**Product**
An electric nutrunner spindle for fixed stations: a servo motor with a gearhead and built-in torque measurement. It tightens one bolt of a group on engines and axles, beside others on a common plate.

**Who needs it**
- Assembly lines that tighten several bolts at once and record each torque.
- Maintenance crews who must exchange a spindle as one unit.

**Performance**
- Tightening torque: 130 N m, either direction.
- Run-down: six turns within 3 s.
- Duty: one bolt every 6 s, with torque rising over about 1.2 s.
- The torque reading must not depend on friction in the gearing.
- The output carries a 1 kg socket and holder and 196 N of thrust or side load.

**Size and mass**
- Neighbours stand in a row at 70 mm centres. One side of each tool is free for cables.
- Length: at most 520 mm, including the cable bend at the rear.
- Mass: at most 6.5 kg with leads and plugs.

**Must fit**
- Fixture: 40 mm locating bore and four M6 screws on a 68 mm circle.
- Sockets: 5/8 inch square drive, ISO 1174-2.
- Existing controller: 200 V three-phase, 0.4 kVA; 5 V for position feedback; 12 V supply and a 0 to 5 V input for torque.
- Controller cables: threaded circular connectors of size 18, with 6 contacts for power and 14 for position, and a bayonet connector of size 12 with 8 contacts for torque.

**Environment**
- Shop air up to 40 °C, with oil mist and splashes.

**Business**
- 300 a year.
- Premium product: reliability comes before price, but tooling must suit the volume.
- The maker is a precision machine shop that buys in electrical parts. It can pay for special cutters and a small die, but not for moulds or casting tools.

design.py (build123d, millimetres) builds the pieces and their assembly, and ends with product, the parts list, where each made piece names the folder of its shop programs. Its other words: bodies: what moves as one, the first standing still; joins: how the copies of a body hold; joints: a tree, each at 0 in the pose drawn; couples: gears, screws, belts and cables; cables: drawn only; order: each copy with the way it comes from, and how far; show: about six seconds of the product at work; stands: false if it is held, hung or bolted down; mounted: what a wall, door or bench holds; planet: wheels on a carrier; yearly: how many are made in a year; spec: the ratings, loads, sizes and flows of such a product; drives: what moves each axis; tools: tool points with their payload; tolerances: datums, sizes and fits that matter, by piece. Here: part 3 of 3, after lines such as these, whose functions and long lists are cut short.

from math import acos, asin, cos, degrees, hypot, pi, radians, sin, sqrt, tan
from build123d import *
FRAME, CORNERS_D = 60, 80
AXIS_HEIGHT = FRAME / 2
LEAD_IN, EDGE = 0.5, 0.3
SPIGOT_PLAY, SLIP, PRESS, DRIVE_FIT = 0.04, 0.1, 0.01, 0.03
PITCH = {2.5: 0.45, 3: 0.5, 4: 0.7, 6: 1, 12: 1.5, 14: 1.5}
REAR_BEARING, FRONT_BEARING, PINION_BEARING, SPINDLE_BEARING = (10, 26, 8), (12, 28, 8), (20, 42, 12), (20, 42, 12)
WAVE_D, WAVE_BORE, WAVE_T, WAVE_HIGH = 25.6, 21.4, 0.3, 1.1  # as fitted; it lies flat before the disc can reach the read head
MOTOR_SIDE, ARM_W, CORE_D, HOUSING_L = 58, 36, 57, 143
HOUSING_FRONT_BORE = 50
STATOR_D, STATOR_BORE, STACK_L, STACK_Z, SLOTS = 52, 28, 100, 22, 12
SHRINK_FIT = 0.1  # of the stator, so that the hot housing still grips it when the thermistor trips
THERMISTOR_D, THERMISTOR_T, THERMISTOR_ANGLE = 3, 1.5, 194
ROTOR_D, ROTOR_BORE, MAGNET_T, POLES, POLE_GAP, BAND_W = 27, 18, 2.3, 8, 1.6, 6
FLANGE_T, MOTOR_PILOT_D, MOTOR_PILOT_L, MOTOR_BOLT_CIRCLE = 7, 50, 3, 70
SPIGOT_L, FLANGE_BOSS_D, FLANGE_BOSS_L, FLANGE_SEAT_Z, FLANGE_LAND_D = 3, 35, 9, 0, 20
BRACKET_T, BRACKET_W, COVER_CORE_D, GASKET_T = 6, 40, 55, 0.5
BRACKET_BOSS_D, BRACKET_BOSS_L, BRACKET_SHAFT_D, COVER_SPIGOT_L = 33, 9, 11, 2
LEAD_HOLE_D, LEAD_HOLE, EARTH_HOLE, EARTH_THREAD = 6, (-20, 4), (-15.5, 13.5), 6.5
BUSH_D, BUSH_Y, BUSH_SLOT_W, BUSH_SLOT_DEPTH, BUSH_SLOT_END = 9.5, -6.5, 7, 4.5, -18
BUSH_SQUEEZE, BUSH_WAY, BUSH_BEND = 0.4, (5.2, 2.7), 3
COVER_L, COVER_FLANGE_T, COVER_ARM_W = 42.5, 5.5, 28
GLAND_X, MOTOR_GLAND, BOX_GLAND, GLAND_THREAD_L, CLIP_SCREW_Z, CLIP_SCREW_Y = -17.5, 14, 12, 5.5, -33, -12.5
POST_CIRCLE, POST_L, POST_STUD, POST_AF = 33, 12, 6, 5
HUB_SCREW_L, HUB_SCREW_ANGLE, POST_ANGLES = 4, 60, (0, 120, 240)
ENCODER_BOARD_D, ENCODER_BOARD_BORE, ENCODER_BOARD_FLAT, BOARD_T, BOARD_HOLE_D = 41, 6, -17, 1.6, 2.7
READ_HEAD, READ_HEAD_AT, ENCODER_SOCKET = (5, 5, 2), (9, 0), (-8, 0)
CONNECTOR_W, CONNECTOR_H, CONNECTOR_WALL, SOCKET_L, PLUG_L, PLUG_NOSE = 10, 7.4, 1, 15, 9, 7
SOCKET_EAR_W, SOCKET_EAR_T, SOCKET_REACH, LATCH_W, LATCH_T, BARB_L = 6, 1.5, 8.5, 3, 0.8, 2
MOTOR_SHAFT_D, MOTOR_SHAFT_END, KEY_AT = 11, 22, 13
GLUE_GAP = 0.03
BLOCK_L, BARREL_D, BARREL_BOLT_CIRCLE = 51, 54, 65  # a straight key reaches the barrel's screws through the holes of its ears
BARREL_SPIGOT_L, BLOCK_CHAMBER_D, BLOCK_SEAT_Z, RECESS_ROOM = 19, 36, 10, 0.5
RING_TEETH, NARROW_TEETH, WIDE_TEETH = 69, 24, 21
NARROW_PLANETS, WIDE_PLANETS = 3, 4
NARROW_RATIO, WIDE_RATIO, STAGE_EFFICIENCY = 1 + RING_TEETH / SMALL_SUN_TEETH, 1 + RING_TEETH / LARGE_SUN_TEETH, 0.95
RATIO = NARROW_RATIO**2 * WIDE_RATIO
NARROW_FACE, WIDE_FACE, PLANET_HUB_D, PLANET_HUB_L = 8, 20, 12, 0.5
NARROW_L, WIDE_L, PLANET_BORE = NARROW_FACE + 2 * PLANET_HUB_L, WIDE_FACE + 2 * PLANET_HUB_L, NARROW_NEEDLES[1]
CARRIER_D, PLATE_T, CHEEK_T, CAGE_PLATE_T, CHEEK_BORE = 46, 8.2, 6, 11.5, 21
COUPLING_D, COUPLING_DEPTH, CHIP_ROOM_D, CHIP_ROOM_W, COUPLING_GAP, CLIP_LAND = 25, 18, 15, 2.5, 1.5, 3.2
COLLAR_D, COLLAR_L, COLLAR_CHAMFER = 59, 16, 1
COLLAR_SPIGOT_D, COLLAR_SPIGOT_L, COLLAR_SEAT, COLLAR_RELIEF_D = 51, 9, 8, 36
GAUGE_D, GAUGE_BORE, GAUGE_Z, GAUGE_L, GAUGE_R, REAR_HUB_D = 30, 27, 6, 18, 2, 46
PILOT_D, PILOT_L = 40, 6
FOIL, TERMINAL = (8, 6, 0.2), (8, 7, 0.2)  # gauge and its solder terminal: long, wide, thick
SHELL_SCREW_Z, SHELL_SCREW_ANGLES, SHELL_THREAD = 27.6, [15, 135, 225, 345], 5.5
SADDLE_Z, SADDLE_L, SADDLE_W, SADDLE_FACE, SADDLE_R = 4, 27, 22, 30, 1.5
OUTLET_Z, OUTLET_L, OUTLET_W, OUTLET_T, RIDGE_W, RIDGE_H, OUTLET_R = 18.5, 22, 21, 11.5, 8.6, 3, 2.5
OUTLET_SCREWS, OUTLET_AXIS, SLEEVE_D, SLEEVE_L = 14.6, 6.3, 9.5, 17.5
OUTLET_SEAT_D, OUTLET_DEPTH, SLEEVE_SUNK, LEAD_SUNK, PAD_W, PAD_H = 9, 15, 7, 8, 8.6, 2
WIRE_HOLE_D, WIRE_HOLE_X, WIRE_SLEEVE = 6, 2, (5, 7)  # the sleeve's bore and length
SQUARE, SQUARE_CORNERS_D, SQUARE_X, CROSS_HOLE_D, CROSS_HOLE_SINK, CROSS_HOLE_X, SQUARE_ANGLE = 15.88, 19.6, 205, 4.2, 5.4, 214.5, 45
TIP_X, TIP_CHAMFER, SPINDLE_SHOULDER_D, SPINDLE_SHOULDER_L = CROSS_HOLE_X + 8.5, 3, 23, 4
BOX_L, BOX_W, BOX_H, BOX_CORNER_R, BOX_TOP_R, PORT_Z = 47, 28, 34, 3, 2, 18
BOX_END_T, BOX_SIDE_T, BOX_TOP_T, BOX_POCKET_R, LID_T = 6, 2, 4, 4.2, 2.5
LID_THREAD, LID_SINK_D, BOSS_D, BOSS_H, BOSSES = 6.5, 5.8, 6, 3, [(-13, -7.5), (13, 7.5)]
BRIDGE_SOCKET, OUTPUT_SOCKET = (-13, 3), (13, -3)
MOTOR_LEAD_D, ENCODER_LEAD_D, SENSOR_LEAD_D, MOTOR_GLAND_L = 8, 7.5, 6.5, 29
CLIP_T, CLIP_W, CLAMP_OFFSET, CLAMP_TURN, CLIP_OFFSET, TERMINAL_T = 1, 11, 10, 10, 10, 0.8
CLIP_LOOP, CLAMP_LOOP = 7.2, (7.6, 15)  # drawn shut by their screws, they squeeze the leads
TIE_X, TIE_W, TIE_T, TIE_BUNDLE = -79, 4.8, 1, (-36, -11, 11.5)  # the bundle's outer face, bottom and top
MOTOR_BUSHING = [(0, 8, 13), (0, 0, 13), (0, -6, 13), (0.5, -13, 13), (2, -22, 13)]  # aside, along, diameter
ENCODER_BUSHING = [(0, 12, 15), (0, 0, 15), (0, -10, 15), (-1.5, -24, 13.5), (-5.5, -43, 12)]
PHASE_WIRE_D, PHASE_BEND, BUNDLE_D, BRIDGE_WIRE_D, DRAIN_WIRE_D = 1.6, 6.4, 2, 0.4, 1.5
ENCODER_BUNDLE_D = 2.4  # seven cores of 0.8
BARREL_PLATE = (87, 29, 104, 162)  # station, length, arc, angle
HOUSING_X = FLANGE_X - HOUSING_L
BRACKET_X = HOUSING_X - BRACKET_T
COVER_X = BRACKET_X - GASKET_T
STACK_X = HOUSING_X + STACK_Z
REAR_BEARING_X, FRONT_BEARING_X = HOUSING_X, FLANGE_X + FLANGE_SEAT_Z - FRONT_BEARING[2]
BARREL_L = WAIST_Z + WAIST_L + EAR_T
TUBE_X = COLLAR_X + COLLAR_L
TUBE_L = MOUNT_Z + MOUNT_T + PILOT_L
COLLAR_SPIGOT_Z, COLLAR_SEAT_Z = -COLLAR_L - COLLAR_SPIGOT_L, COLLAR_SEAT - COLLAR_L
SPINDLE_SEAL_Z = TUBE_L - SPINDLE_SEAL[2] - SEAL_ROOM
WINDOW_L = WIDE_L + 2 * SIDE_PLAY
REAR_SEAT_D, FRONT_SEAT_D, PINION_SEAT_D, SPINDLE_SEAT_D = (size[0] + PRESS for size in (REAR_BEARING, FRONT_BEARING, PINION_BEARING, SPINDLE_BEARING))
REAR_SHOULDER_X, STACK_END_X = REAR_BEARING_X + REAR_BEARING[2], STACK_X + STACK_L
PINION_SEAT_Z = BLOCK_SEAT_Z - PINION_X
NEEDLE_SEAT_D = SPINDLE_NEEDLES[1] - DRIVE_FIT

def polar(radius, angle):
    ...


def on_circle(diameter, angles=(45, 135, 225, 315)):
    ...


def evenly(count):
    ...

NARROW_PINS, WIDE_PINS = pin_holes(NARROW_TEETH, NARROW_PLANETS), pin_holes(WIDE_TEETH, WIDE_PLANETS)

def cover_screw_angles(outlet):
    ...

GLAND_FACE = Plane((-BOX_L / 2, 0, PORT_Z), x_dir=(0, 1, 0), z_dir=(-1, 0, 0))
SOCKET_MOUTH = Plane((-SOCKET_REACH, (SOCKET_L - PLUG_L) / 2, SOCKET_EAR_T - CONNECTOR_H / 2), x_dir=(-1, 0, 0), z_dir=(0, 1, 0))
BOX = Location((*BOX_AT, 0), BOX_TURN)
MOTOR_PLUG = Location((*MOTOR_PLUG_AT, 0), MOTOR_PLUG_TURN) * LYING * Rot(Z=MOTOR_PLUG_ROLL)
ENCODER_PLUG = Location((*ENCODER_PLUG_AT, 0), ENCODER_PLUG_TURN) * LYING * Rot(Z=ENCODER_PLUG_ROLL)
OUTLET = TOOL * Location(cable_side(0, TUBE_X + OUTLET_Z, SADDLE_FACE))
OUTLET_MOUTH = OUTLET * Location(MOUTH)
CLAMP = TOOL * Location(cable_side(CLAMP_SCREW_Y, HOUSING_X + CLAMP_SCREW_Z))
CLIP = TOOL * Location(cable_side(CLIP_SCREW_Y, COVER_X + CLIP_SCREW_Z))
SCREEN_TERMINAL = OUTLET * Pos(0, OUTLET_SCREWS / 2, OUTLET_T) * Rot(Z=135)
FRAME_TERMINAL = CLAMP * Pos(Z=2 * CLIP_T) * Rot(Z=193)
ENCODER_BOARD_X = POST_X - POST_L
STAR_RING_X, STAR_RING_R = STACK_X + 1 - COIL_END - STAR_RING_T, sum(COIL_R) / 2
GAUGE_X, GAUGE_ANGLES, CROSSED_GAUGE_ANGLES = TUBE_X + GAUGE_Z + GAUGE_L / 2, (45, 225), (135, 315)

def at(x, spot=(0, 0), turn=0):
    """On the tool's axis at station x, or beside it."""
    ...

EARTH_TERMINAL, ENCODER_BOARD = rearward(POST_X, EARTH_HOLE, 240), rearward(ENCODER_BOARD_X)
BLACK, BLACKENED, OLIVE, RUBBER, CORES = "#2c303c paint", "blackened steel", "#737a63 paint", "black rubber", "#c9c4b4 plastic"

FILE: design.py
MOTOR_RATED, MOTOR_PEAK, MOTOR_RPM = 0.64, 2.8, 9800  # N m at 3000 rpm, N m, top speed; estimates for a 200 W motor of this size, wound for 0.28 N m/A
TORQUE_GAIN = RATIO * STAGE_EFFICIENCY**3
MOTOR_SET = f"frameless servo motor 52 x 100, 200 W, 200 V, {MOTOR_RATED} N m, {MOTOR_PEAK} N m peak, {MOTOR_RPM} rpm, 12 slots, 8 poles, outside {STATOR_D + SHRINK_FIT:g} js6, with PTC thermistor, 130 C"
MOTOR_PLUG_UNIT = "circular plug MS3106B18-12P, split shell, 6 pin contacts, 13 A, with cable bushing"
PHASE_CONNECTOR = "wire-to-wire power connector, 6 crimp contacts, 3 mm pitch, 600 V, 13 A, keyed and latched, with screw ear"

ENCODER_PLUG_UNIT = "threaded circular plug, shell 18, 14 contacts, with saddle clamp and bushing"
ENCODER_KIT = "optical incremental encoder kit, 1000 lines with index and commutation tracks, 5 V"
SPINDLE_CUP = "drawn cup needle bearing HK2012, 20 x 26 x 12"
X = [1, 0, 0]
FRONT, REAR, SIDE, ABOVE, BELOW = X, [-1, 0, 0], [0, -1, 0], [0, 0, 1], [0, 0, -1]


def made(name, material, finish, **more):
    return {name: {"folder": name.lower().replace(" ", "_"), "material": material, "finish": finish, **more}}


def bought(name, what, material=None, finish=None, grams=None, **more):
    return {name: {"bought": what, **{k: v for k, v in (("material", material), ("finish", finish), ("grams", grams)) if v}, **more}}


def thread(male, d, start, end):
    return {"male": male, "d": d, "pitch": PITCH[d], "from": [0, 0, start], "to": [0, 0, end]}


def fits(name, face, *seats, levels=()):
    """A piece's datum face, its seats (band, diameter, z), which run true to the first of them, and the levels (radius, z) that are held to the datum face."""
    features = [{"at": [d / 2, 0, z], "size": band, **({"position": 0.04} if k else {})} for k, (band, d, z) in enumerate(seats)]
    features += [{"at": [r, 0, z], "place": 0.05} for r, z in levels]
    return {name: {"general": "ISO 2768-mK", "datums": [list(face), features[0]["at"]], "features": features}}


def pin_seats(name, pins, *levels):
    """A carrier's holes for the h6 pins that the needles run on."""
    features = [{"at": [*pin, z], "size": "H6", "position": 0.04} for z in levels for pin in pins]
    return {name: {"general": "ISO 2768-mK", "datums": [[CARRIER_D / 2 - 2, 0, 0], [CARRIER_D / 2, 0, 2]], "features": features}}


def copies(name, *numbers):
    """Copies 1 to n, or those listed."""
    return [f"{name}-{k}" for k in (range(1, numbers[0] + 1) if len(numbers) == 1 else numbers)]


def point(place, *spot):
    return [round(v, 2) for v in (place * Pos(*spot)).position]


def way(place, *direction):
    return [round(v, 4) for v in (place * Pos(*direction)).position - place.position]


def put(names, source=None, travel=0, **more):
    return {"put": [names] if isinstance(names, str) else list(names), **({"from": source, "travel": travel} if source else {}), **more}


def bearing(name):
    return [f"{name} bearing inner ring-1", f"{name} bearing outer ring-1"]


def hinge(name, on, spot=(0, 0)):
    return {"name": name, "type": "hinge", "on": on, "moves": name, "at": point(at(0, spot), 0, 0, 0), "axis": X}


def lead(d, finish, *spots):
    """A cable through points, which heads at each from the one before toward the one after."""
    spots = [Vector(*p) for p in spots]
    steps = [(b - a).normalized() for a, b in zip(spots, spots[1:])]
    heads = [steps[0], *((a + b).normalized() for a, b in zip(steps, steps[1:])), steps[-1]]
    return {"d": d, "finish": finish, "through": [["frame", [round(v, 2) for v in p], [round(v, 3) for v in h]] for p, h in zip(spots, heads)]}


def outward(angle):
    return way(at(0, turn=angle), 1, 0, 0)


def round_the_waist(screw, back):
    """Four screws that come in from the side, between the barrel's flanges."""
    return [put(name, path=[[back, 0, 0], [20 * v for v in outward(angle)]]) for name, angle in zip(copies(screw, 4), (45, 135, 225, 315))]


def stage(name, carrier, kind, teeth, pins, before=0, rows=1):
    """For each planet: its body, its carrier's body, its teeth, its pin's place, and the copies of wheel, pin and needles."""
    return [{"body": f"{name} planet {n - before}", "carrier": carrier, "teeth": teeth, "at": pin, "wheel": f"{kind} planet-{n}", "pin": f"{kind} planet pin-{n}",
             "needles": [f"{kind} planet needles-{n + row * len(pins)}" for row in range(rows)]} for n, pin in enumerate(pins, before + 1)]


def riders(planets):
    return [name for planet in planets for name in (planet["pin"], *planet["needles"])]


def plate_steps(name, carrier, planets):
    return {"group": name, "steps": [put(carrier), *[put(names, REAR, 12) for names in zip(*[(planet["pin"], *planet["needles"], planet["wheel"]) for planet in planets])]]}


FIRST_STAGE = stage("first", "first carrier", "Narrow", NARROW_TEETH, NARROW_PINS)
SECOND_STAGE = stage("second", "second carrier", "Narrow", NARROW_TEETH, NARROW_PINS, NARROW_PLANETS)
THIRD_STAGE = stage("third", "output", "Wide", WIDE_TEETH, WIDE_PINS, rows=2)
PLANETS = THIRD_STAGE + SECOND_STAGE + FIRST_STAGE
GAUGES = copies("Strain gauge", 2) + copies("Crossed strain gauge", 2)
MOTOR_PLUG_PARTS = [f"Motor plug {part}-1" for part in ("shell", "nut", "barrel", "insert", "bushing")] + copies("Motor plug screw", 4)
ENCODER_PLUG_PARTS = [f"Encoder plug {part}-1" for part in ("clamp", "shell", "nut", "barrel", "insert", "bushing")] + copies("Encoder plug screw", 2)
IN_CLAMP = [[point(CLAMP * Rot(Z=CLAMP_TURN), x, -CLAMP_OFFSET - LEAD_IN, z) for x in (-CLIP_W / 2 - 1, CLIP_W / 2 + 1)] for z in (CLIP_T + ENCODER_LEAD_D / 2, CLIP_T + CLAMP_LOOP[1] - MOTOR_LEAD_D / 2)]
IN_CLIP = [point(CLIP, x, CLIP_OFFSET, CLIP_T + ENCODER_LEAD_D / 2) for x in (CLIP_W / 2, -CLIP_W / 2 - 1)]
JACKET_END_X, GLAND_END_X, BUSH_AXIS = COVER_X - COVER_L + 3, COVER_X - COVER_L - MOTOR_GLAND_L, (-MOTOR_SIDE / 2 - BUSH_D / 2, AXIS_HEIGHT + BUSH_Y)
# Behind the tool both leads loop toward the free side, the encoder's above the motor's
MOTOR_LEAD = [(JACKET_END_X, GLAND_X, AXIS_HEIGHT), (-213, GLAND_X, AXIS_HEIGHT), (GLAND_END_X, GLAND_X, AXIS_HEIGHT), (-241.2, -20.3, 30), (-252.9, -27, 30), (-261.6, -37.4, 30), (-266.2, -50.1, 30), (-266.2, -63.6, 30),
              (-261.6, -76.3, 30), (-252.9, -86.6, 30), (-241.2, -93.4, 30), (-227.9, -95.7, 30), (-214.6, -93.4, 29.5), (-202.9, -86.6, 29), (-193.2, -77.2, 28), (-184, -67.7, 27.5), (-175, -58.5, 27), (-165.5, -50, 27.5), (-154.5, -43.6, 29.5),
              *IN_CLAMP[1], (-114, -45, 35), (-99, -48, 40), (-89, -59, 43), (-86, -75, 37), (-82, -95, 27), (-67, -118, 20), *[point(MOTOR_PLUG, x, 0, z) for x, z, _ in MOTOR_BUSHING[::-1]], point(MOTOR_PLUG, 0, 0, 26)]
ENCODER_LEAD = [(BRACKET_X + BUSH_SLOT_DEPTH / 2 - BUSH_BEND, *BUSH_AXIS), (BRACKET_X - 6, *BUSH_AXIS), *IN_CLIP, (-218, -33.75, 27.5), (-230.2, -36.4, 28.5), (-240.9, -42.5, 31), (-248.4, -52, 34.5), (-251.7, -63.5, 38.5), (-250.1, -75.3, 42),
                (-244.1, -85.7, 45), (-234.4, -93.1, 47), (-222.4, -96.6, 48), (-210, -95.6, 48), (-198.8, -90.2, 47.5), (-190.6, -81.2, 46.5), (-186.1, -70.1, 45), (-182.4, -58.8, 43), (-175.8, -48.2, 40), (-166.2, -40.2, 37), (-154.5, -35.2, 34.5),
                *IN_CLAMP[0], (-117, -33, 27), (-99, -42, 18), (-80, -56, 13), (-59, -72, 12), *[point(ENCODER_PLUG, x, 0, z) for x, z, _ in ENCODER_BUSHING[::-1]], point(ENCODER_PLUG, 0, 0, 30)]
SENSOR_LEAD = [*[point(OUTLET_MOUTH, 0, 0, z) for z in (-LEAD_SUNK, SLEEVE_L - 2, SLEEVE_L + 1)], (112, -37, 36), (84, -39, 43), (57, -42, 45), (28, -40, 38), (-2, -35, 29), (-34, -33, 26), (-57, -33, 28), (TIE_X, -32.5, 29.6),
               (-96, -36, 29), (-118, -47.5, 26.5), (-136, -53, 27), (-148, -51, 16), (-143, -45, 6), (-126, -37, 4), (-103, -34, 11), (TIE_X, -32.5, 22), (-61, -37, 21), (-36, -52, 18), (-10, -65, 20),
               (17, -90, 31), (43, -95, 30), (64.5, -86, 28), (76, -67, 31), (72.5, -50, 34), (59, -37, 35), (42, -34, 39), (20, -34, 41), (-3, -34, 38), (-34, -33, 35), (TIE_X, -32.5, 38),
               (-94, -37, 45), (-106, -50, 48), (-108, -62, 44), (-101, -67, 35), (-84, -70, 26), (-55, -78, 21), (-18, -85, 19), *[point(BOX * Location(GLAND_FACE), 0, 0, z) for z in (21, 17, -5)]]
DRAIN_WIRE = [*[point(SCREEN_TERMINAL, x, 0, 1.9) for x in (9, 14)], (145, -42, 48), (137, -42, 42), (131, -44, 34), (127, -42.5, 28), (124, -37, 25.5), (123, -32, 29), (126, -31.5, 34.5), (134, -33, 37), (147, -34, 36)]
SCREEN_WIRE = [*[point(FRAME_TERMINAL, x, 0, 1.9) for x in (9, 13)], (-155, -33.5, 42), (-166.2, -40.2, 37)]


def along(x, *spots):
    """A point at station x, beside the axis by the sum of the spots."""
    return point(at(x), *map(sum, zip(*spots)), 0)


def bend(place, centre, radius, start, end):
    """Points of an arc in the xz plane of a place."""
    steps = max(2, round(abs(end - start) / 22.5))
    return [point(place, centre[0] + u, 0, centre[1] + v) for u, v in (polar(radius, start + (end - start) * k / steps) for k in range(steps + 1))]


def round_way(corners):
    """Straight runs from corner to corner, each (station, spot), with a bend at each."""
    spots = [Vector(*along(*corner)) for corner in corners]
    edges, start = [], spots[0]
    for before, corner, after in zip(spots, spots[1:], spots[2:]):
        back, on = (before - corner).normalized(), (after - corner).normalized()
        reach = PHASE_BEND / tan(radians(back.get_angle(on) / 2))
        edges += [Edge.make_line(start, corner + back * reach), Edge.make_tangent_arc(corner + back * reach, -back, corner + on * reach)]
        start = corner + on * reach
    return Wire(edges + [Edge.make_line(start, spots[-1])])


def strands(count, turn, *corners):
    """Cores that lie side by side along one way."""
    path = round_way(corners)
    steps, aside, rings = round(path.length / 3), Vector(0, *polar(1, turn)), []
    for middle, heading in ((path @ (k / steps), path % (k / steps)) for k in range(steps + 1)):
        aside = (aside - heading * aside.dot(heading)).normalized()
        rings.append([middle + aside * u + heading.cross(aside) * v for u, v in on_circle(PHASE_WIRE_D / sin(pi / count), evenly(count))])
    return list(zip(*rings))


def to_winding(core, angle, height=0):
    return [*[along(STAR_RING_X - height - x, polar(STAR_RING_R, angle)) for x in (0, 1)], *core]


def encoder_cores(aside, height):
    """Half of the encoder lead's cores, from the bush past the flat of the board and over to its socket."""
    radius, y = 3 * ENCODER_BUNDLE_D + SLIP, BUSH_Y + aside
    down, turn = ENCODER_BOARD_FLAT - ENCODER_BUNDLE_D, degrees(acos((ENCODER_SOCKET[0] - ENCODER_BOARD_FLAT + ENCODER_BUNDLE_D) / 2 / radius))
    over = ENCODER_BOARD * Pos(down, -y) * Rot(Z=-turn)
    return [point(at(BRACKET_X), BUSH_AXIS[0] + BUSH_BEND, y, BUSH_SLOT_DEPTH / 2), *bend(at(BRACKET_X, (0, y)), (down - radius, BUSH_SLOT_DEPTH / 2 - radius), radius, 90, 0),
            *bend(over, (radius, height), radius, 180, 0), point(over, 2 * radius, 0, BOARD_T)]


def bridge_wire(start, end, aside):
    steps = max(2, round(abs(end - start) / 15))
    return [along(GAUGE_X + aside, polar(GAUGE_D / 2 + TERMINAL[2] + BRIDGE_WIRE_D / 2, start + (end - start) * k / steps)) for k in range(steps + 1)]


def box_wire(socket, side):
    """From a socket of the preamplifier's board to the middle of the end wall."""
    floor, wall = LID_T + BOSS_H + BOARD_T, side * (BOX_L / 2 - BOX_END_T)
    return [point(BOX, *socket, floor), point(BOX, *socket, PORT_Z - 6), point(BOX, socket[0] + side * 1.3, socket[1] * 0.6, PORT_Z - 2), point(BOX, wall, 0, PORT_Z)]


CONTACTS_X, CONTACTS_AT, CONNECTOR_END = ENCODER_BOARD_X - BOARD_T - POST_L - SOCKET_MOUTH.origin.Z, POST_CIRCLE / 2 - SOCKET_REACH, (SOCKET_L + PLUG_L) / 2
LOOP_X = JACKET_END_X + PHASE_BEND + SLIP
# The motor lead's cores lie in a loop, so that the cover can be drawn off before the plug is pulled
LEAD_CORES = strands(5, 0, (JACKET_END_X, (GLAND_X, 0)), (LOOP_X, (GLAND_X, 0)), (LOOP_X, (-9, 17)), (LOOP_X, (10, 17)), (LOOP_X, (10, 0)), (LOOP_X, (-6, -4)),
                     (CONTACTS_X - 2, (-6, -19)), (CONTACTS_X, (CONTACTS_AT, -19)), (CONTACTS_X, (CONTACTS_AT, -CONNECTOR_END)))
WINDING_CORES = strands(4, 45, (HOUSING_X + SPIGOT_L, LEAD_HOLE), (CONTACTS_X, LEAD_HOLE), (CONTACTS_X, (-5, 18.5)), (CONTACTS_X, (CONTACTS_AT - 1.5, 18.5)), (CONTACTS_X, (CONTACTS_AT - 1.5, CONNECTOR_END)))
WINDING_ENDS = [(148,), (178,), (THERMISTOR_ANGLE, THERMISTOR_T), (163,)]
EARTH_WIRE = [*[along(CONTACTS_X, spot) for spot in ((CONTACTS_AT + 2.5, CONNECTOR_END), (10.4, 14), (7.5, 19.5), (0, 22.3), (-8, 20.5))], along(CONTACTS_X + 1, (-14, 16.3)), along(CONTACTS_X + 5, (-17.7, 11)),
              *[point(EARTH_TERMINAL, 5.3, 0, z) for z in (POST_L, POST_L - 3, 3)]]
GAUGE_CORES = [point(OUTLET, GAUGE_X + TERMINAL[0] / 2 - 1 - TUBE_X - OUTLET_Z, 0, GAUGE_D / 2 + TERMINAL[2] - SADDLE_FACE), point(OUTLET, WIRE_HOLE_X, 0, -WIRE_SLEEVE[1]),
               *bend(OUTLET, (LEAD_SUNK - OUTLET_L / 2, 0), OUTLET_AXIS, 0, 90)]
BRIDGE_WIRES = [(135, 180, -1), (225, 180, -1), (135, 45, 1), (45, -45, -1), (315, 225, 1), (135, 175, 1), (225, 185, 1), (45, 180, -3)]  # from, to, along the tube

product = {
    "name": "Electric nutrunner spindle, 130 N m: servo motor, planetary gearhead and torque transducer",
    "yearly": 300,
    # 42CrMo4 is bought as bar tempered to 30 HRC. The gears and needles run in 20 g of grease
    "pieces": {
        **made("Motor housing", "aluminium 6063-T6", BLACK),
        **made("Motor flange", "aluminium 6061-T6", BLACK),
        **made("Rear bracket", "aluminium 6061-T6", BLACK),
        **made("Cover gasket", "rubber NBR", "grey rubber"),
        **made("Encoder cover", "aluminium 6061-T6", BLACK),
        **made("Rotor shaft", "steel C45", "bright steel"),
        **made("Encoder hub", "aluminium 6061-T6", "aluminium"),
        **made("Encoder board", "FR4", "green"),
        **made("Block", "aluminium 6061-T6", "#343a52 paint"),
        **made("Input pinion", "case-hardening steel 16MnCr5", "steel"),
        **made("Gear barrel", "alloy steel 42CrMo4", BLACKENED),
        **made("End washer", "spring steel", "steel"),
        **made("First carrier", "alloy steel 42CrMo4", "steel"),
        **made("Second carrier", "alloy steel 42CrMo4", "steel"),
        **made("Third carrier", "alloy steel 42CrMo4", "steel"),
        **made("Second sun", "case-hardening steel 16MnCr5", "steel"),
        **made("Third sun", "case-hardening steel 16MnCr5", "steel"),
        **made("Narrow planet", "case-hardening steel 16MnCr5", "steel"),
        **made("Wide planet", "case-hardening steel 16MnCr5", "steel"),
        **made("Torsion tube", "alloy steel 42CrMo4", BLACKENED),
        **made("Spindle", "case-hardening steel 16MnCr5", "steel"),
        **made("Transducer cover", "steel DC01", "#565a54 paint"),
        **made("Outlet cover", "steel DC01", "#565a54 paint"),
        **made("Outlet saddle", "mild steel S235", "#565a54 paint"),
        **made("Outlet block", "aluminium 6061-T6", BLACK),
        **made("Preamplifier case", "aluminium 6061-T6", "aluminium"),
        **made("Preamplifier lid", "aluminium 6061-T6", "aluminium"),
        **made("Preamplifier strap", "steel DC01", "zinc steel"),
        **made("Preamplifier board", "FR4", "green"),
        **bought("Stator", MOTOR_SET, "laminated silicon steel", "steel", 660),
        **bought("Stator windings", MOTOR_SET, "copper, varnished", "copper", 290),
        **bought("Winding thermistor", MOTOR_SET, "epoxy", "blue plastic", 0.03),
        **bought("Rotor", MOTOR_SET, "steel ring with banded neodymium magnets", "nickel", 225),
        **bought("Encoder disc", ENCODER_KIT, "glass", "chrome", 1),
        **bought("Encoder read head", ENCODER_KIT, "epoxy", "black plastic", 0.1),
        **bought("Strain gauge", "foil strain gauge, 350 ohm, grid at +45 degrees, coated", "polyimide", "#c87a1e plastic", 0.02),
        **bought("Crossed strain gauge", "foil strain gauge, 350 ohm, grid at -45 degrees, coated", "polyimide", "#c87a1e plastic", 0.02),
        **bought("Gauge terminal", "bondable solder terminal, 4 pads", "glass epoxy", "copper", 0.05),
        **{ring[:-2]: {"bought": f"BEARING {code}"} for name, code in (("Rear", 6000), ("Front", 6001), ("Pinion", 6004), ("Spindle", 6004)) for ring in bearing(name)},
        **bought("Narrow planet needles", "needle roller and cage assembly K 6 x 9 x 8", "bearing steel 100Cr6 needles in a polyamide cage", "bright steel", 0.8),
        **bought("Wide planet needles", "needle roller and cage assembly K 6 x 9 x 10", "bearing steel 100Cr6 needles in a polyamide cage", "bright steel", 1.1),
        **bought("Spindle needle cup", SPINDLE_CUP, "case-hardened sheet steel", "bright steel", 7.7),
        **bought("Spindle needles", SPINDLE_CUP, "bearing steel 100Cr6 needles in a steel cage", "bright steel", 6.3),
        **bought("Narrow planet pin", "hardened dowel pin 6 h6 x 16, steel", "hardened steel, 60 HRC", "ground steel", 3.5),
        **bought("Wide planet pin", "hardened dowel pin 6 h6 x 35, steel", "hardened steel, 60 HRC", "ground steel", 7.7),
        **bought("Key", "parallel key DIN6885 A 4 x 4 x 14, steel C45", "steel C45", "bright steel", 1.6),
        **bought("Wave washer", "wave spring washer for bearing 6000, 25.6 x 21.4 x 0.3, 2.4 high when free, 45 N at 1.1", "spring steel", "bright steel", 0.37, flexible=True),
        **bought("Pinion circlip", "shaft circlip DIN 471 20 x 1.2, groove 19 x 1.3", "spring steel", BLACKENED, 1.3, flexible=True),
        **bought("Spindle circlip", "shaft circlip DIN 471 20 x 1.2, groove 19 x 1.3", "spring steel", BLACKENED, 1.3, flexible=True),
        **bought("Block circlip", "bore circlip DIN 472 42 x 1.75, groove 44.5 x 1.85", "spring steel", BLACKENED, 5.4, flexible=True),
        **bought("Collar circlip", "bore circlip DIN 472 42 x 1.75, groove 44.5 x 1.85", "spring steel", BLACKENED, 5.4, flexible=True),
        **bought("Lock ring", "bore circlip DIN 472 48 x 1.75, groove 50.5 x 1.85", "spring steel", BLACKENED, 6.7, flexible=True),
        **bought("Motor seal", "rotary shaft seal 12 x 22 x 7, type A, fkm", "rubber FKM", RUBBER, 4.1),
        **bought("Spindle seal", "rotary shaft seal 20 x 35 x 7, type A, nbr", "rubber NBR", RUBBER, 10),
        **bought("Cover sealant", "silicone sealant, RTV, neutral cure", "silicone", "white plastic", 1.7),
        **bought("Screw sealant", "silicone sealant bead, RTV, neutral cure", "silicone", "white plastic", 0.01),
        **bought("Outlet potting", "silicone potting compound, RTV, neutral cure", "silicone", "white plastic", 0.7),
        **bought("Outlet sealant", "silicone sealant bead, RTV, neutral cure", "silicone", "white plastic", 0.2),
        **bought("Outlet sleeve", "rubber cable sleeve 6.5 x 9.5", "rubber CR", "#66707a plastic", 1),
        **bought("Encoder lead bush", "right-angle strain relief bush, moulded on the 7.5 mm lead", "rubber CR", "light grey plastic", 1),
        **bought("Phase wire bush", "flanged nylon insulating bush 4.8 x 6 x 11", "pa66", "white plastic", 0.15),
        **bought("Phase socket", PHASE_CONNECTOR, "pa66 V0 with tinned contacts", "black plastic", 1.6),
        **bought("Phase plug", PHASE_CONNECTOR, "pa66 V0 with tinned contacts", "black plastic", 1.5),
        **bought("Gauge wire sleeve", "silicone sleeving 5 x 6", "silicone", "white plastic", 0.2),
        **bought("Motor gland", "cable gland M14 x 1.5, long body, cable 4 to 8 mm, nylon, IP68", "pa6", "#8d939c plastic", 5, threads=[thread(True, MOTOR_GLAND, 0, -GLAND_THREAD_L)]),
        **bought("Preamplifier gland", "brass cable gland M12 x 1.5, short, cable 3 to 6.5 mm, IP68", "brass", "nickel", 15, threads=[thread(True, BOX_GLAND, 0, -GLAND_THREAD_L)]),
        **bought("Lead clamp", "nylon P-clip for two cables, loop 7.6 x 15, 11 wide, M4", "pa6", "#e6e4dc plastic", 0.8, flexible=True),
        **bought("Encoder lead clip", "nylon P-clip, loop 7.2, 11 wide, M3", "pa6", "#c4c8ce plastic", 0.6, flexible=True),
        **bought("Cable tie", "cable tie 4.8 x 300, nylon, 220 N", "pa66", "white plastic", 2, flexible=True),
        **bought("Earth terminal", "crimp ring terminal M3, right-angle, 1.5 mm2", "copper", "tin", 0.5),
        **bought("Frame terminal", "crimp ring terminal M4, bare, 2.5 mm2", "copper", "tin", 0.7),
        **bought("Screen terminal", "crimp ring terminal M3, insulated, 0.5 mm2", "copper", "#e8e2a0 plastic", 0.5),
        **bought("Motor rating plate", "self-adhesive rating plate 47 x 17, blank", "aluminium foil", "#15171c paint", 0.4),
        **bought("Block rating plate", "self-adhesive rating plate 34 x 19, blank", "aluminium foil", "aluminium", 0.3),
        **bought("Barrel rating plate", "self-adhesive rating plate 49 x 29, blank", "aluminium foil", "white paint", 0.7),
        **bought("Hot sign", "self-adhesive warning sign 18 x 18, hot surface, ISO 7010 W017", "aluminium foil", "#f2c200 paint", 0.2),
        **bought("Receptacle", "circular flange receptacle MS3112E12-8P, 8 pins, 7.5 A", "aluminium", "nickel", 14),
        **bought("Motor plug shell", MOTOR_PLUG_UNIT, "aluminium", OLIVE, 30),
        **bought("Motor plug nut", MOTOR_PLUG_UNIT, "aluminium", OLIVE, 10),
        **bought("Motor plug barrel", MOTOR_PLUG_UNIT, "aluminium", OLIVE, 8),
        **bought("Motor plug insert", MOTOR_PLUG_UNIT, "phenolic with brass contacts", "black plastic", 22),
        **bought("Motor plug bushing", MOTOR_PLUG_UNIT, "rubber CR", "#55555f plastic", 3),
        **bought("Motor plug screw", MOTOR_PLUG_UNIT, "steel", "nickel", 0.8),
        **bought("Encoder plug clamp", ENCODER_PLUG_UNIT, "aluminium", OLIVE, 22),
        **bought("Encoder plug shell", ENCODER_PLUG_UNIT, "aluminium", OLIVE, 8),
        **bought("Encoder plug nut", ENCODER_PLUG_UNIT, "aluminium", OLIVE, 12),
        **bought("Encoder plug barrel", ENCODER_PLUG_UNIT, "aluminium", OLIVE, 10),
        **bought("Encoder plug insert", ENCODER_PLUG_UNIT, "phenolic with brass contacts", "black plastic", 26),
        **bought("Encoder plug bushing", ENCODER_PLUG_UNIT, "rubber CR", "#4a535a plastic", 7),
        **bought("Encoder plug screw", ENCODER_PLUG_UNIT, "steel", "nickel", 1.4),
        **bought("Board post", "male-female hexagon standoff M2.5 x 12 + 6, 5 across flats, brass", "brass", "brass", 2.2, threads=[thread(True, 2.5, 0, -POST_STUD), thread(False, 2.5, POST_L, POST_L - POST_AF)]),
        **bought("Clamp spring washer", "spring lock washer M4, DIN 127 B, 4.1 x 7.6 x 0.9", "zinc steel", "zinc steel", 0.19),
        **bought("Earth spring washer", "spring lock washer M3, DIN 127 B, 3.1 x 6.2 x 0.8", "zinc steel", "zinc steel", 0.11),
        **bought("Strap spring washer", "spring lock washer M3, DIN 127 B, 3.1 x 6.2 x 0.8", "zinc steel", "zinc steel", 0.11),
        **{name: {"bought": f"ISO4762 {size}", "finish": BLACKENED} for name, size in (
            ("Bracket screw", "M3x10"), ("Barrel screw", "M3x10"), ("Outlet screw", "M3x16"), ("Motor screw", "M4x16"), ("Flange screw", "M6x14 12.9"))},
        **{name: {"bought": f"ISO7045 {size}"} for name, size in (
            ("Cover screw", "M2.5x10"), ("Board screw", "M2.5x6"), ("Socket screw", "M2.5x6"), ("Receptacle screw", "M2.5x6"), ("Earth screw", "M3x6"), ("Strap screw", "M3x6"), ("Clip screw", "M3x6"), ("Clamp screw", "M4x10"))},
        **bought("Transducer cover screw", "ISO7380 M2.5x6", finish="zinc steel"),
        **bought("Lid screw", "ISO10642 M2.5x8"),
        **bought("Vent screw", "ISO10642 M2.5x6"),
        **bought("Hub set screw", "ISO4026 M3x4"),
    },
    "bodies": {
        "frame": ["Torsion tube-1"],
        "output": ["Spindle-1", "Third carrier-1", "Spindle bearing inner ring-1", "Spindle circlip-1", "Spindle needles-1", *riders(THIRD_STAGE)],
        "second carrier": ["Second carrier-1", "Third sun-1", *riders(SECOND_STAGE)],
        "first carrier": ["First carrier-1", "Second sun-1", *riders(FIRST_STAGE)],
        "rotor": ["Rotor shaft-1", "Rotor-1", "Key-1", "Rear bearing inner ring-1", "Front bearing inner ring-1", "Encoder hub-1", "Hub set screw-1", "Encoder disc-1",
                  "Input pinion-1", "Pinion bearing inner ring-1", "Pinion circlip-1"],
        **{planet["body"]: [planet["wheel"]] for planet in PLANETS},
    },
    # The cap screws, the hub's set screw, the board posts, the board screws and the clamp screw go in with thread lock, which also seals the clamp screw's hole.
    # The flange screws are tightened to 17 N m, over anaerobic sealant that bonds the faces and keeps the grease in.
    # The housing is heated to 170 C to take the stator. The key and its seat are greased.
    # Commutation is set with the board live and direct current in the windings: the hub is turned on its shaft and locked by its set screw, which is reached between two posts.
    "joins": [
        ["Stator-1", "Motor housing-1", "press"], ["Rotor-1", "Rotor shaft-1", "glue"], ["Encoder disc-1", "Encoder hub-1", "glue"], ["Encoder read head-1", "Encoder board-1", "solder"],
        ["Rear bearing inner ring-1", "Rotor shaft-1", "press"], ["Front bearing inner ring-1", "Rotor shaft-1", "press"], ["Pinion bearing inner ring-1", "Input pinion-1", "press"],
        ["Spindle bearing inner ring-1", "Spindle-1", "press"], ["Spindle needle cup-1", "Torsion tube-1", "press"], ["Motor seal-1", "Motor flange-1", "press"], ["Spindle seal-1", "Torsion tube-1", "press"],
        *[[planet["pin"], carrier, "press"] for carrier, planets in (("First carrier-1", FIRST_STAGE), ("Second carrier-1", SECOND_STAGE), ("Third carrier-1", THIRD_STAGE)) for planet in planets],
        *[[foil, "Torsion tube-1", "glue"] for foil in GAUGES + ["Gauge terminal-1"]],
        *[["Cover sealant-1", part, "glue"] for part in ("Outlet cover-1", "Transducer cover-1", "Torsion tube-1")],
        *[[bead, "Outlet cover-1" if angle in cover_screw_angles(True) else "Transducer cover-1", "glue"] for bead, angle in zip(copies("Screw sealant", 4), SHELL_SCREW_ANGLES)],
        ["Outlet saddle-1", "Outlet cover-1", "weld"], ["Outlet sleeve-1", "Outlet block-1", "glue"], ["Outlet potting-1", "Outlet block-1", "glue"], ["Outlet sealant-1", "Outlet block-1", "glue"],
        ["Encoder lead bush-1", "Rear bracket-1", "glue"], ["Phase wire bush-1", "Rear bracket-1", "glue"], ["Gauge wire sleeve-1", "Outlet saddle-1", "glue"], ["Cable tie-1", "Motor housing-1", "tie"],
        ["Motor rating plate-1", "Motor housing-1", "glue"], ["Block rating plate-1", "Block-1", "glue"], ["Barrel rating plate-1", "Gear barrel-1", "glue"],
        ["Hot sign-1", "Encoder cover-1", "glue"], ["Hot sign-2", "Block-1", "glue"],
    ],
    "joints": [
        hinge("output", "frame"), hinge("second carrier", "frame"), hinge("first carrier", "frame"), hinge("rotor", "frame"),
        *[hinge(planet["body"], planet["carrier"], planet["at"]) for planet in PLANETS],
    ],
    "couples": [
        couple for sun, body, ratio, planets in (("Third sun-1", "second carrier", WIDE_RATIO, THIRD_STAGE), ("Second sun-1", "first carrier", NARROW_RATIO, SECOND_STAGE), ("Input pinion-1", "rotor", NARROW_RATIO, FIRST_STAGE))
        for planet in planets
        for couple in ({"follows": planet["body"], "drive": planet["carrier"], "ratio": -RING_TEETH / planet["teeth"], "between": [planet["wheel"], "Gear barrel-1"], "planet": True},
                       {"follows": body, "drive": planet["carrier"], "ratio": ratio, "between": [sun, planet["wheel"]], "planet": True})
    ],
    "drives": [{"joint": "output", "by": ["Stator-1", "Rotor-1"], "rated": round(MOTOR_RATED * TORQUE_GAIN, 1), "peak": round(MOTOR_PEAK * TORQUE_GAIN, 1), "speed": round(MOTOR_RPM * 360 / 60 / RATIO), "brake": False}],
    "tools": [{"on": "Spindle-1", "at": [TIP_X, 0, AXIS_HEIGHT], "payload_kg": 1}],  # an estimate for the socket and its holder
    # Supply rails, all from the tool's controller (200 V, three phases, 0.4 kVA), which holds the fuses and the overload trip, and whose normally closed stop input blocks the IGBT stage:
    #   motor phases U, V, W: 200 V, 2.3 A rated and 10 A peak, through the motor plug, the motor lead (4 x 0.75 mm2 with the earth, and one pair) and the phase plug, both 13 A a contact;
    #   encoder: 5 V, 0.25 A, through the encoder plug and the encoder lead (7 screened pairs) to J1 of the encoder board;
    #   preamplifier: 12 V, 0.03 A, through the receptacle to J2 of its board, whose regulator gives the bridge 5 V, 0.015 A.
    # Motor: driven by the controller's IGBT stage; there is no brake and no fan. The winding's thermistor reaches the controller's trip input through the pair of the motor lead.
    #   The controller starts each run-down slowly and under a low torque limit, so that it finds a bolt that is already tight.
    # Encoder: tracks A, B, Z and U, V, W, through two RS-422 line drivers and the encoder lead to the controller's counter inputs.
    # Strain gauges: a full bridge of alternate +45 and -45 degree grids, through the sensor lead (2 screened pairs) to J1 and the amplifier, and from the receptacle to the controller's torque input.
    #   The bridge is balanced at its terminal and wired with enamelled wire. The frame and screen terminals carry only the leads' screens.
    "cables": [
        lead(MOTOR_LEAD_D, "#4a4a54 plastic", *MOTOR_LEAD),
        lead(ENCODER_LEAD_D, RUBBER, *ENCODER_LEAD),
        lead(SENSOR_LEAD_D, RUBBER, *SENSOR_LEAD),
        *[lead(PHASE_WIRE_D, f"{colour} plastic", *core) for colour, core in zip(("red", "black", "blue", "white", "green"), LEAD_CORES)],
        *[lead(PHASE_WIRE_D, f"{colour} plastic", *to_winding(core, *end)) for colour, core, end in zip(("red", "black", "blue", "white"), WINDING_CORES, WINDING_ENDS)],
        lead(PHASE_WIRE_D, "green plastic", *EARTH_WIRE),
        *[lead(ENCODER_BUNDLE_D, CORES, *encoder_cores(side * (BUSH_WAY[0] - BUSH_WAY[1]) / 2, height)) for side, height in ((-1, 9), (1, 7))],
        lead(DRAIN_WIRE_D, "#202226 plastic", *SCREEN_WIRE),
        *[lead(BRIDGE_WIRE_D, "copper", *bridge_wire(*wire)) for wire in BRIDGE_WIRES],
        lead(BUNDLE_D, CORES, *GAUGE_CORES),
        lead(DRAIN_WIRE_D, "#202226 plastic", *DRAIN_WIRE),
        lead(BUNDLE_D, CORES, *box_wire(BRIDGE_SOCKET, -1)),
        lead(BUNDLE_D, CORES, *box_wire(OUTPUT_SOCKET, 1)),
    ],
    "order": [
        {"group": "rotor", "steps": [put("Rotor shaft-1"), put("Rotor-1", REAR, 145), put(bearing("Front"), FRONT, 40), put(bearing("Rear"), REAR, 30)]},
        {"group": "encoder board", "steps": [put("Encoder board-1"), put("Encoder read head-1", FRONT, 5)]},
        {"group": "encoder hub", "steps": [put("Encoder hub-1"), put("Encoder disc-1", REAR, 5)]},
        {"group": "encoder cover", "steps": [put("Encoder cover-1"), put("Motor gland-1", REAR, 10)]},
        {"group": "motor", "steps": [
            put("Motor housing-1"), put(["Stator-1", "Stator windings-1", "Winding thermistor-1"], REAR, 135), put("@rotor", FRONT, 170),
            put("Motor flange-1", FRONT, 40), put(copies("Bracket screw", 5, 6, 7, 8), FRONT, 15), put("Motor seal-1", FRONT, 30), put("Key-1", [0, 1, 0], 6),
            put("Wave washer-1", REAR, 25), put("Rear bracket-1", REAR, 30), put(copies("Bracket screw", 4), REAR, 15),
            put("Phase wire bush-1", REAR, 15), put("Earth terminal-1", REAR, 12), put("Earth spring washer-1", REAR, 15), put("Earth screw-1", REAR, 15), put("@encoder hub", REAR, 12),
            put(copies("Board post", 3), REAR, 20), put("@encoder board", REAR, 15), put(copies("Board screw", 2), REAR, 10), put("Board post-4", REAR, 10),
            put("Encoder lead bush-1", REAR, 12), put(["Phase socket-1", "Phase plug-1"], REAR, 10), put("Socket screw-1", REAR, 10), put("Hub set screw-1", outward(HUB_SCREW_ANGLE), 8),
            put("Cover gasket-1", REAR, 35), put("@encoder cover", REAR, 45), put(copies("Cover screw", 4), REAR, 15), put("Motor rating plate-1", SIDE, 5), put("Hot sign-1", REAR, 5)]},
        plate_steps("first stage", "First carrier-1", FIRST_STAGE), plate_steps("second stage", "Second carrier-1", SECOND_STAGE),
        *[{"group": planet["body"], "steps": [put(planet["wheel"]), *[put(name, source, 12) for name, source in zip(planet["needles"], (REAR, FRONT))]]} for planet in THIRD_STAGE],
        {"group": "third stage", "steps": [
            put("Third carrier-1"), *[put(f"@{planet['body']}", outward(angle), 25) for planet, angle in zip(THIRD_STAGE, evenly(WIDE_PLANETS))],
            put([planet["pin"] for planet in THIRD_STAGE], REAR, 40)]},
        {"group": "input", "steps": [put("Input pinion-1"), put(bearing("Pinion"), FRONT, 40), put("Pinion circlip-1", FRONT, 30)]},
        {"group": "block", "steps": [put("Block-1"), put("@input", FRONT, 50), put("Block circlip-1", FRONT, 30), put("Block rating plate-1", SIDE, 5), put("Hot sign-2", SIDE, 5)]},
        {"group": "gearhead", "steps": [
            put("Gear barrel-1"), put("End washer-2", FRONT, 20), put("Lock ring-2", FRONT, 20), put("@third stage", REAR, 85),
            put("Third sun-1", REAR, 70), put("@second stage", REAR, 45), put("Second sun-1", REAR, 35), put("@first stage", REAR, 25),
            put("End washer-1", REAR, 10), put("Lock ring-1", REAR, 10), put("@block", REAR, 25), *round_the_waist("Barrel screw", 15), put("Barrel rating plate-1", outward(BARREL_PLATE[3]), 20)]},
        {"group": "spindle", "steps": [put("Spindle-1"), put(bearing("Spindle"), REAR, 40), put("Spindle circlip-1", REAR, 25)]},
        {"group": "cover half", "steps": [put("Outlet cover-1"), put("Outlet saddle-1", SIDE, 10)]},
        {"group": "preamplifier lid", "steps": [put("Preamplifier lid-1"), put("Preamplifier board-1", ABOVE, 10), put(copies("Board screw", 3, 4), ABOVE, 10)]},
        {"group": "preamplifier", "steps": [
            put("Preamplifier case-1"), put("Receptacle-1", way(BOX, 1, 0, 0), 10), put(copies("Receptacle screw", 4), way(BOX, 1, 0, 0), 10), put(["Preamplifier gland-1", "Vent screw-1"], way(BOX, -1, 0, 0), 10),
            put("@preamplifier lid", BELOW, 15), put(copies("Lid screw", 4), BELOW, 10), put("Preamplifier strap-1", ABOVE, 40), put("Strap spring washer-1", ABOVE, 5), put("Strap screw-1", ABOVE, 10)]},
        put("Torsion tube-1"),
        *[put(name, outward(angle), 15) for name, angle in zip(GAUGES + ["Gauge terminal-1"], (*GAUGE_ANGLES, *CROSSED_GAUGE_ANGLES, 180))],
        put(["Spindle needle cup-1", "Spindle needles-1"], FRONT, 25),
        put("@cover half", SIDE, 30), put("Transducer cover-1", [0, 1, 0], 30),
        *[put(name, outward(angle), 10) for name, angle in zip(copies("Transducer cover screw", 4), SHELL_SCREW_ANGLES)],
        put("Cover sealant-1", in_place="poured"), put(copies("Screw sealant", 4), in_place="poured"),
        put("Gauge wire sleeve-1", SIDE, 10), put("Outlet sleeve-1", SIDE, 10), put("Outlet potting-1", in_place="poured"), put("Outlet block-1", SIDE, 15),
        put("Screen terminal-1", SIDE, 8), put(copies("Outlet screw", 2), SIDE, 20), put("Outlet sealant-1", in_place="poured"),
        put("@spindle", REAR, 110), put("Collar circlip-1", REAR, 25), put("Spindle seal-1", FRONT, 45),
        put("@gearhead", REAR, 30), *round_the_waist("Flange screw", -16), put("@motor", REAR, 25), put(copies("Motor screw", 4), REAR, 18),
        put("Encoder lead clip-1", SIDE, 10), put("Clip screw-1", SIDE, 10), put("Lead clamp-1", SIDE, 10), put("Frame terminal-1", SIDE, 20), put("Clamp spring washer-1", SIDE, 20), put("Clamp screw-1", SIDE, 20),
        put("Cable tie-1", in_place="tied"), put("@preamplifier", ABOVE, 40), put(MOTOR_PLUG_PARTS, ABOVE, 40), put(ENCODER_PLUG_PARTS, ABOVE, 40),
    ],
    # One tightening: a fast run-down, a pause when the bolt seats, the slow pull to torque, then backing off.
    "show": [{"move": {"output": 2160}, "seconds": 2.5, "steady": True}, {"move": {"output": 2165}, "seconds": 0.5}, {"move": {"output": 2250}, "seconds": 1.2}, {"move": {"output": 1800}, "seconds": 1.8}],

    "tolerances": {
        **fits("Rear bracket", (MOTOR_SIDE / 2 - 1, 0, BRACKET_T), ("h7", STATOR_D - SPIGOT_PLAY, BRACKET_T + 1), ("H7", REAR_BEARING[1], BRACKET_T + BRACKET_BOSS_L / 2),
               levels=[(WAVE_BORE / 2, BRACKET_T - WAVE_HIGH)]),
        **fits("Motor housing", (MOTOR_SIDE / 2 - 1, 0, 0), ("H6", STATOR_D, STACK_Z + STACK_L / 2), ("H7", HOUSING_FRONT_BORE, HOUSING_L - 2), levels=[(MOTOR_SIDE / 2 - 1, HOUSING_L)]),
        **fits("Motor flange", (FRAME / 2 - 2, 0, 0), ("h7", HOUSING_FRONT_BORE - SPIGOT_PLAY, -1), ("H7", FRONT_BEARING[1], -FLANGE_BOSS_L / 2), ("h7", MOTOR_PILOT_D - SPIGOT_PLAY, FLANGE_T + 1),
               levels=[(FRONT_BEARING[1] / 2 - 1, FLANGE_SEAT_Z)]),
        **fits("Rotor shaft", (FRONT_SEAT_D / 2 + 0.5, 0, FRONT_BEARING_X), ("h5", FRONT_SEAT_D, FRONT_BEARING_X + 2), ("h5", REAR_SEAT_D, REAR_SHOULDER_X - 2), ("h7", MOTOR_SHAFT_D - SPIGOT_PLAY, MOTOR_SHAFT_END - 1),
               ("h7", ROTOR_BORE - GLUE_GAP, STACK_X + STACK_L / 2), levels=[(REAR_SEAT_D / 2 + 0.5, REAR_SHOULDER_X)]),
        **fits("Block", (FRAME / 2 - 2, 0, BLOCK_L), ("H7", BARREL_D, BLOCK_L - 2), ("H7", PINION_BEARING[1], BLOCK_SEAT_Z + 2), ("H7", MOTOR_PILOT_D, 2)),
        **fits("Input pinion", (COUPLING_D / 2 - 1, 0, PINION_SEAT_Z), ("h5", PINION_SEAT_D, PINION_SEAT_Z + 2), ("H7", MOTOR_SHAFT_D, COUPLING_DEPTH / 2)),
        **fits("Gear barrel", (FRAME / 2 - 2, 0, BARREL_L), ("H7", COLLAR_SPIGOT_D, BARREL_L - 2), ("h7", BARREL_D - SPIGOT_PLAY, BARREL_SPIGOT_L / 2)),
        **fits("Torsion tube", (FRAME / 2 - 2, 0, -COLLAR_L), ("h7", COLLAR_SPIGOT_D - SPIGOT_PLAY, COLLAR_SPIGOT_Z + 2), ("H7", SPINDLE_BEARING[1], COLLAR_SEAT_Z - 2), ("H7", GAUGE_BORE, GAUGE_Z + GAUGE_L / 2),
               ("h7", GAUGE_D, GAUGE_Z + GAUGE_L / 2), ("H7", NEEDLE_SEAT_D, SPINDLE_SEAL_Z - 2), ("h7", PILOT_D, TUBE_L - 2)),
        **pin_seats("First carrier", NARROW_PINS, 2), **pin_seats("Second carrier", NARROW_PINS, 2), **pin_seats("Third carrier", WIDE_PINS, CHEEK_T / 2, CHEEK_T + WINDOW_L + 2),
        **fits("Narrow planet", (PLANET_HUB_D / 2 - 0.5, 0, 0), ("H6", PLANET_BORE, NARROW_L / 2), levels=[(PLANET_HUB_D / 2 - 0.5, NARROW_L)]),
        **fits("Wide planet", (PLANET_HUB_D / 2 - 0.5, 0, 0), ("H6", PLANET_BORE, WIDE_L / 2), levels=[(PLANET_HUB_D / 2 - 0.5, WIDE_L)]),
    },
    "stands": False,
    "mounted": ["Torsion tube-1"],
    "spec": {
        "grams": 5700,
        "volts": 200, "watts": 400,  # what the controller draws for the 200 W motor
        "loads": [{"joint": "output", "newton_metres": 130}, {"on": "Spindle-1", "newtons": 196, "way": BELOW, "at": [CROSS_HOLE_X, 0, AXIS_HEIGHT]}],
        "mates": [["Torsion tube-1", "PCD 68"]],
    },
}
